Hand-over after the visit to the rack hardware packer

They supply bagged fixings to people who fit out data rooms, and they want a screw for fastening 19-inch equipment to rack rails. Volume is 10 million a year.

The fitter holds the unit up with one hand and drives the screw with the other, often without seeing the hole. The screw must find the hole by feel and not start crossed. There must be no separate item to drop or to fit. The ears are painted, and customers complain when tightening scrapes the paint.

What it has to fit:
- Tapped rails and cage nuts, 10-32 UNF class 2B, right hand, minor diameter 3.96 to 4.17 mm. The nearest holes are 12.7 mm apart, and both may be in use.
- Ears of 1 to 3 mm sheet, with slots up to 7 mm wide.
- The far end of the female thread lies up to 12 mm behind the front of the ear, and must be fully engaged.
- The No. 2 cross bit that every fitter carries.

Limits and duty:
- It stands no more than 4 mm proud of the ear, because of doors, and reaches no more than 21 mm behind the ear's front, because of cables.
- Normal tightening is 1.5 N m. A heavy hand reaches 2.7 N m, and the metal must not yield.
- Four screws hold a unit whose ears put 200 N down on them. Heavier units stand on runners.
- It is taken out and used again some 20 times.
- Dry, indoor rooms at 10 to 40 °C. It must be black.

The price aim is 10 US cents each, ready to bag.

Our maker is a cold-heading shop that works only metal. Its header can sink one round hollow and one straight-walled socket into a head, and nothing that tapers in any other shape. Any cutting afterwards is a separate operation on every screw.

**Design reasoning**

**What the screw has to carry**

The thread is fixed by the rack, so I start with the forces. With a torque factor of 0.2, a heavy hand gives a clamp of 2.7 / (0.2 × 0.004826) = 2.8 kN. Normal tightening gives 1.55 kN. The weight needs far less: 200 N over four screws is 50 N each, and at a friction of 0.15 between ear and rail that takes about 330 N of clamp. So the heavy hand sizes the steel, and there is clamp to spare if something soft in the joint settles.

**Protecting the paint with nothing to drop**

A steel head turning on paint will scrape it, so something has to lie between them and stay still while the head turns. A loose washer can do that, but it is a separate item to drop. I choose a steel washer that is captive on the screw.

The head should be wide, because a 7 mm slot takes away most of what it bears on. A pan head about 9.2 mm across leaves at most 9 mm² beside such a slot. A truss head 11.2 mm across, flat out to 10.4 mm, leaves 18 mm². Heads in neighbouring holes still clear each other by 12.7 − 11.2 = 1.5 mm. The truss head is also low. The recess cuts away the crown of its dome, so it ends 2.8 mm above the bearing face. With the 0.8 mm washer it stands 3.6 mm proud.

Such a slot also settles the washer's material. On 18 mm² it bears 1550 / 18 = 86 MPa at normal torque and 155 MPa at 2.7 N m. Conditioned nylon yields at about 60 MPa, so it would be squeezed out from under the head. Mild steel yields at about 235 MPa and keeps its shape, at least with the screw central in the slot.

The washer is held by a plain neck under the head. It is slipped onto the blank before the thread is rolled. Its bore is 4.5 mm and the neck is 4.24 mm, so it turns freely; the rolled thread is 4.76 mm over the crests and keeps it on. The fillet under the head reaches out to 4.74 mm, so the bore's upper edge has a 0.15 mm chamfer and seats clear of it. That leaves 0.65 mm of full bore, too thick to drop into the thread's groove, which is 0.55 mm wide at that diameter.

The neck is too thick to enter a tapped rail of 4.17 mm, so its length decides the thinnest ear that can be clamped. I make it 1.2 mm. With the washer seated, 0.4 mm of neck stands out below it, and a 1 mm ear covers that.

**Finding the hole by feel**

An ordinary machine screw with a chamfered end brings its thread to the hole almost at once, before anything has lined it up. I put a smooth pilot in front, 3.1 mm across and 2.1 mm long. In the smallest hole it has 3.96 − 3.1 = 0.86 mm of play, to help it find the hole without looking. A cone of 19° a side then leads up to the crests and draws the screw onto the hole's axis.

This nose uses up 4.5 mm of length before the thread is full. That settles the length under the head:
- At 5/8 in, full thread reaches 15.9 − 0.8 − 4.5 = 10.6 mm behind the ear's front. The brief asks for 12.
- At 7/8 in, the tip reaches 22.2 − 0.8 = 21.4 mm, past the 21 mm limit.
- At 3/4 in (19.05 mm), full thread reaches 13.7 mm and the tip 18.25 mm.

**A cross recess this header can sink**

A No. 2 bit tapers, and a recess to match has tapered wings. This header cannot sink those. Milling them would add a cutting operation to ten million screws a year, and the 10 cent aim rules that out. A plain upright cross can be headed, but the bit would bear only on the wings' mouths, with nothing to centre its point, and could rock.

So I use both shapes that the header can sink. The round hollow has a conical seat of 26.5° a side, narrowing to 2.29 mm, with a blunter floor below it; both fit the bit's point. Above the seat it rises as a round core about 2.9 mm across, with 1° of draft. The straight-walled socket is a cross 4.6 mm in span with wings 1.0 mm wide. The span is the diameter that the bit's cone has at the mouth, so the bit bears in the seat and again at the four mouths, 2.3 mm above the seat's lower edge. Two levels of support hold the screw in line.

The price is less flank to push on. I estimate that the bit touches each wing over 0.94 mm² at a radius of 1.64 mm, about half of what a tapered recess gives. At 2.7 N m that is 2700 / (4 × 0.94 × 1.64) = 440 MPa. Annealed heading wire would be crushed, so the screw is hardened.

The seat needs depth, and the recess ends 0.3 mm below the bearing face, inside the neck. The wings reach out further than the neck, so I stop their floors 0.8 mm above the bearing face. The least steel between the fillet and the recess is a conical ring of mean radius 1.643 mm and 1.082 mm wide: 2π × 1.643 × 1.082 = 11.2 mm². It carries 2800 / 11.2 = 250 MPa in tension and 2700 / (11.2 × 1.64) = 150 MPa in shear.

The thread has a stress area of 12.9 mm², so 217 MPa in tension. If it took the whole torque it would see 207 MPa in shear, which combines to about 420 MPa. I choose 23MnB4, a boron steel that heads well when soft. Quenched and tempered to about 32 HRC, it yields at roughly 900 MPa.

**Making ten million**

Heading wastes almost no steel. From wire of about 4.6 mm, the head is 11.2 / 4.6 = 2.4 wire diameters across, which can be gathered if a coning blow comes first. The pilot loses 55% of the wire's area, so it is extruded in the first die with the slug fully trapped. The shank loses only 15% and can be reduced in the open second die. The third blow forms the dome and recess together. Rounded rims and a 0.25 mm fillet under the head suit the dies, and the fillet eases the corner where the clamp enters the neck.

The thread is rolled, so its blank has the pitch diameter, 4.24 mm. Stopping the dies short of the head leaves the neck at that size, and the washer's seat needs no cutting. Hardening follows rolling, then tumbling and black oxide. The oxide is about a micron thick, so the thread needs no allowance for it. It protects only in dry rooms, which is all the brief asks.

The washer is bought, because the shop heads wire and this is punched from strip, with its chamfer coined in. It is slipped onto the headed blank, chamfer towards the head, and lies against the head while the dies roll the thread 0.4 mm below it. It then goes through the furnace, the tumbling and the black oxide with the screw. Then the screws are checked and counted into bags.

**Check against the brief**

- 10-32 UNF, right hand: met; the 4.24 mm blank lies within the class 2A pitch diameters.
- Neighbouring holes: met, with 1.5 mm between heads.
- Ears of 1 to 3 mm: met; 0.4 mm of neck stands below the seated washer.
- Full thread to 12 mm: met, 13.7 mm.
- Reach of 21 mm at most: met, 18.25 mm.
- Proud of the ear by 4 mm at most: met, 3.6 mm.
- No. 2 cross bit: it seats at two levels by its sizes; grip in use is to be tested.
- Metal at 2.7 N m: to be tested. Recess, neck and thread reach 440 MPa at most against about 900, but the bending of the head across a 7 mm slot, with the screw off centre, still has to be worked out before release.
- 200 N on four screws: to be tested, at 40 °C. Fresh from 1.5 N m there is 1.55 kN against 330 N each, but the paint under the washer may creep and give up some of that clamp.
- Finding the hole and not starting crossed: to be tested.
- No separate item: to be tested. By its sizes the washer is captive, but the crests overlap its bore by only 0.13 mm all round, and rolling must bring them up fully.
- Paint: to be tested. This is the weakest point. The washer keeps its shape where a 7 mm slot runs centrally under the head, at 155 MPa against about 235. But the screw can lie 1.1 mm off centre, and one edge of the slot then catches only 0.6 mm of the head's flat. I must work out the pressure there before the washer is ordered; if it passes 235 MPa, the washer has to be of harder steel. The paint is pressed too, at 42 MPa over a full face at 2.7 N m and at 155 MPa or more beside such a slot, and steel will scrape it if the washer turns. Whether the washer lies still on the paint while the head turns, and leaves no mark, is not known.
- Twenty uses: to be tested, for the recess and the washer.
- Dry indoor use and black colour: met, by the black oxide on both screw and washer.
- 10 cents: not costed. The headed recess, the rolled neck and the punched washer serve it, but prices for the finished screw and the bought washer are needed to settle it.

Two limits remain. The paint and the oxide mean that this screw is no earth bond, and once undone it comes away from the ear.

design.py (build123d, millimetres) builds the pieces and their assembly, and ends with product, the parts list, where each made piece names the folder of its shop programs. Its other words: bodies: what moves as one, the first standing still; joins: how the copies of a body hold; joints: a tree, each at 0 in the pose drawn; stops: copies that meet at the end of a range; order: each copy with the way it comes from, and how far; show: about six seconds of the product at work; stands: false if it is held, hung or bolted down; mounted: what a wall, door or bench holds; hosted: borne by the machine named in part_of; part_of: the larger machine; yearly: how many are made in a year; spec: the ratings, loads, sizes and flows of such a product; tools: tool points with their payload.

FILE: design.py
"""10-32 x 3/4 in rack screw with a truss head, a pilot point and a captive steel washer."""
from math import radians, sqrt, tan

from build123d import *


# Shank; the tip is at z = 0
INCH = 25.4
LENGTH = 0.75 * INCH  # from the bearing face to the tip
THREAD_D = 4.76  # 10-32 UNF-2A (ASME B1.1), right hand; drawn plain at its major diameter
PITCH = INCH / 32
BLANK_D = THREAD_D - 0.65 * PITCH  # before rolling; in the middle of the 2A pitch diameters
NECK_L = 1.2  # plain, and holds the washer; full thread within two pitches of the head (ASME B18.6.3)
NECK_R = 0.25  # fillet under the head
PILOT_D = 3.1
PILOT_L = 2.1
PILOT_R = 0.2
LEAD_ANGLE = 19  # a side, from the pilot up to the crests

# No. 10 truss head (ASME B18.6.3)
HEAD_D = 11.2
HEAD_H = 2.9
RIM_H = 0.8
RIM_TOP_R = 0.2
RIM_UNDER_R = 0.4

# Cross recess. A No. 2 bit (ISO 8764-1 PH2) bears on the cone of ASME B18.6.3 type I, in the seat and at the wings' mouths
SEAT_ANGLE = 26.5  # a side
ROOT_D = 2.29  # where the seat meets the floor
FLOOR_ANGLE = 28
WING_SPAN = 4.6  # the cone's diameter at the mouth; below it the wings stand upright instead of sloping
WING_W = 1.0
WING_R = 0.15  # corners of the punch's blades
WING_WEB = 0.8  # steel between the wings and the bearing face
CORE_DRAFT = 1  # a round core rises from the seat between the wings, instead of flutes

# Retaining washer for a No. 10 screw
WASHER_D = 11.2
WASHER_T = 0.8
WASHER_BORE = 4.5  # free on the neck, and too small for the crests
WASHER_EDGE = 0.15  # chamfer of the bore on the head's side, clear of the fillet
WASHER_GAP = 0.3  # under the head, until the screw is tightened

TOP_Z = LENGTH + HEAD_H
THREAD_END = LENGTH - NECK_L
DOME_H = HEAD_H - RIM_H
DOME_R = ((HEAD_D / 2) ** 2 + DOME_H**2) / (2 * DOME_H)


def dome_z(diameter):
    """Height of the dome at this diameter."""
    return TOP_Z - DOME_R + sqrt(DOME_R**2 - (diameter / 2) ** 2)


ROOT_Z = dome_z(WING_SPAN) - (WING_SPAN - ROOT_D) / 2 / tan(radians(SEAT_ANGLE))
POINT_Z = ROOT_Z - ROOT_D / 2 * tan(radians(FLOOR_ANGLE))
SEAT_Z = LENGTH + WING_WEB  # top of the seat, and floor of the wings
SEAT_D = ROOT_D + 2 * (SEAT_Z - ROOT_Z) * tan(radians(SEAT_ANGLE))
CORE_D = SEAT_D + 2 * (TOP_Z - SEAT_Z) * tan(radians(CORE_DRAFT))


def lead_z(diameter):
    """Height at which the lead cone has this diameter."""
    return PILOT_L + (diameter - PILOT_D) / 2 / tan(radians(LEAD_ANGLE))


def cross_section():
    """The four wings of the recess."""
    with BuildSketch() as cross:
        RectangleRounded(WING_SPAN, WING_W, WING_R)
        RectangleRounded(WING_W, WING_SPAN, WING_R)
    return cross.sketch


def half_section():
    """Pilot, lead cone, thread, neck and domed head, with the floor, seat and core of the recess."""
    tip, neck = (PILOT_D / 2, 0), (BLANK_D / 2, LENGTH)
    rim_under, rim_top = (HEAD_D / 2, LENGTH), (HEAD_D / 2, LENGTH + RIM_H)
    crown = (CORE_D / 2, dome_z(CORE_D))
    with BuildSketch() as half:
        with BuildLine():
            Polyline(crown, (SEAT_D / 2, SEAT_Z), (ROOT_D / 2, ROOT_Z), (0, POINT_Z), (0, 0), tip, (PILOT_D / 2, PILOT_L),
                     (THREAD_D / 2, lead_z(THREAD_D)), (THREAD_D / 2, THREAD_END), (BLANK_D / 2, THREAD_END), neck, rim_under, rim_top)
            RadiusArc(rim_top, crown, -DOME_R)
        make_face()
        for corner, radius in ((tip, PILOT_R), (neck, NECK_R), (rim_under, RIM_UNDER_R), (rim_top, RIM_TOP_R)):
            fillet(half.vertices().sort_by_distance(corner)[0], radius)
    return half.sketch


def make_screw():
    with BuildPart() as screw:
        with BuildSketch(Plane.XZ):
            add(half_section())
        revolve(axis=Axis.Z)

        # Wings of the recess
        with BuildSketch(Plane.XY.offset(SEAT_Z)):
            add(cross_section())
        extrude(amount=TOP_Z - SEAT_Z, mode=Mode.SUBTRACT)
    return screw.part


def make_washer():
    with BuildPart() as washer:
        with BuildSketch():
            Circle(WASHER_D / 2)
            Circle(WASHER_BORE / 2, mode=Mode.SUBTRACT)
        extrude(amount=WASHER_T)
        chamfer(washer.edges().group_by(Axis.Z)[-1].sort_by(SortBy.LENGTH)[0], WASHER_EDGE)
    return washer.part


if __name__ == "__main__":
    assembly = Compound(children=[
        Location((0, 0, 0)) * make_screw(),  # Screw-1
        Location((0, 0, LENGTH - WASHER_GAP - WASHER_T)) * make_washer(),  # Washer-1
    ])

# In use the washer lies on the equipment's ear, and the screw turns in the rail's thread
SEATED = 360 * WASHER_GAP / PITCH  # the head bears on the washer
LOOSE = SEATED - 360 * (NECK_L - WASHER_T) / PITCH  # the last crest takes the washer along

product = {
    "name": "10-32 rack screw with washer",
    "yearly": 10_000_000,
    "pieces": {
        "Screw": {"folder": "screw", "material": "bolt steel 23MnB4", "finish": "blackened steel",
                  "threads": [{"male": True, "d": THREAD_D, "pitch": PITCH, "from": [0, 0, lead_z(BLANK_D)], "to": [0, 0, THREAD_END]}]},
        "Washer": {"bought": f"mild steel washer No. 10, {WASHER_BORE} x {WASHER_D} x {WASHER_T}, punched from strip, bore chamfered {WASHER_EDGE} on one side",
                   "material": "mild steel", "finish": "blackened steel", "grams": 0.52},  # blackened with the screw
    },
    "bodies": {"washer": ["Washer-1"], "screw": ["Screw-1"]},
    "joins": [["Washer-1", "Screw-1", "snap"]],  # stands for rolling: the crests formed below the washer keep it captive but free to turn
    "joints": [{"name": "tighten", "type": "screw", "on": "washer", "moves": "screw", "at": [0, 0, LENGTH], "axis": [0, 0, -1],
                "pitch": PITCH, "range": [LOOSE, SEATED], "hosted": True}],
    "stops": [{"joint": "tighten", "at": end, "between": ["Screw-1", "Washer-1"]} for end in (LOOSE, SEATED)],  # at the loose end the washer lifts off the ear with the screw
    "order": [{"put": ["Screw-1"]}, {"put": ["Washer-1"], "from": [0, 0, -1], "travel": LENGTH}],  # onto the blank, before the thread is rolled
    "show": [{"move": {"tighten": angle}, "seconds": 2} for angle in (SEATED, LOOSE, SEATED)],
    "stands": False,
    "mounted": ["Washer-1"],  # the rail holds the screw, and the washer only lies on the ear
    "part_of": "19-inch rack",
    "spec": {
        "size": [HEAD_D, HEAD_D, dome_z(CORE_D)],  # the recess takes the crown off the dome
        "grams": 3.7,  # with the grooves of the thread
        "mates": [["Screw-1", "10-32 UNF"]],
        "swap": {"pull": [0, 0, 1], "grip": "Screw-1", "tools": True},  # unscrewed with a No. 2 cross bit, not pulled
        "loads": [{"joint": "tighten", "newton_metres": 2.7},
                  {"on": "Screw-1", "newtons": 2800, "way": [0, 0, -1], "at": [0, 0, THREAD_END / 2]}],  # the clamp at that torque
    },
}
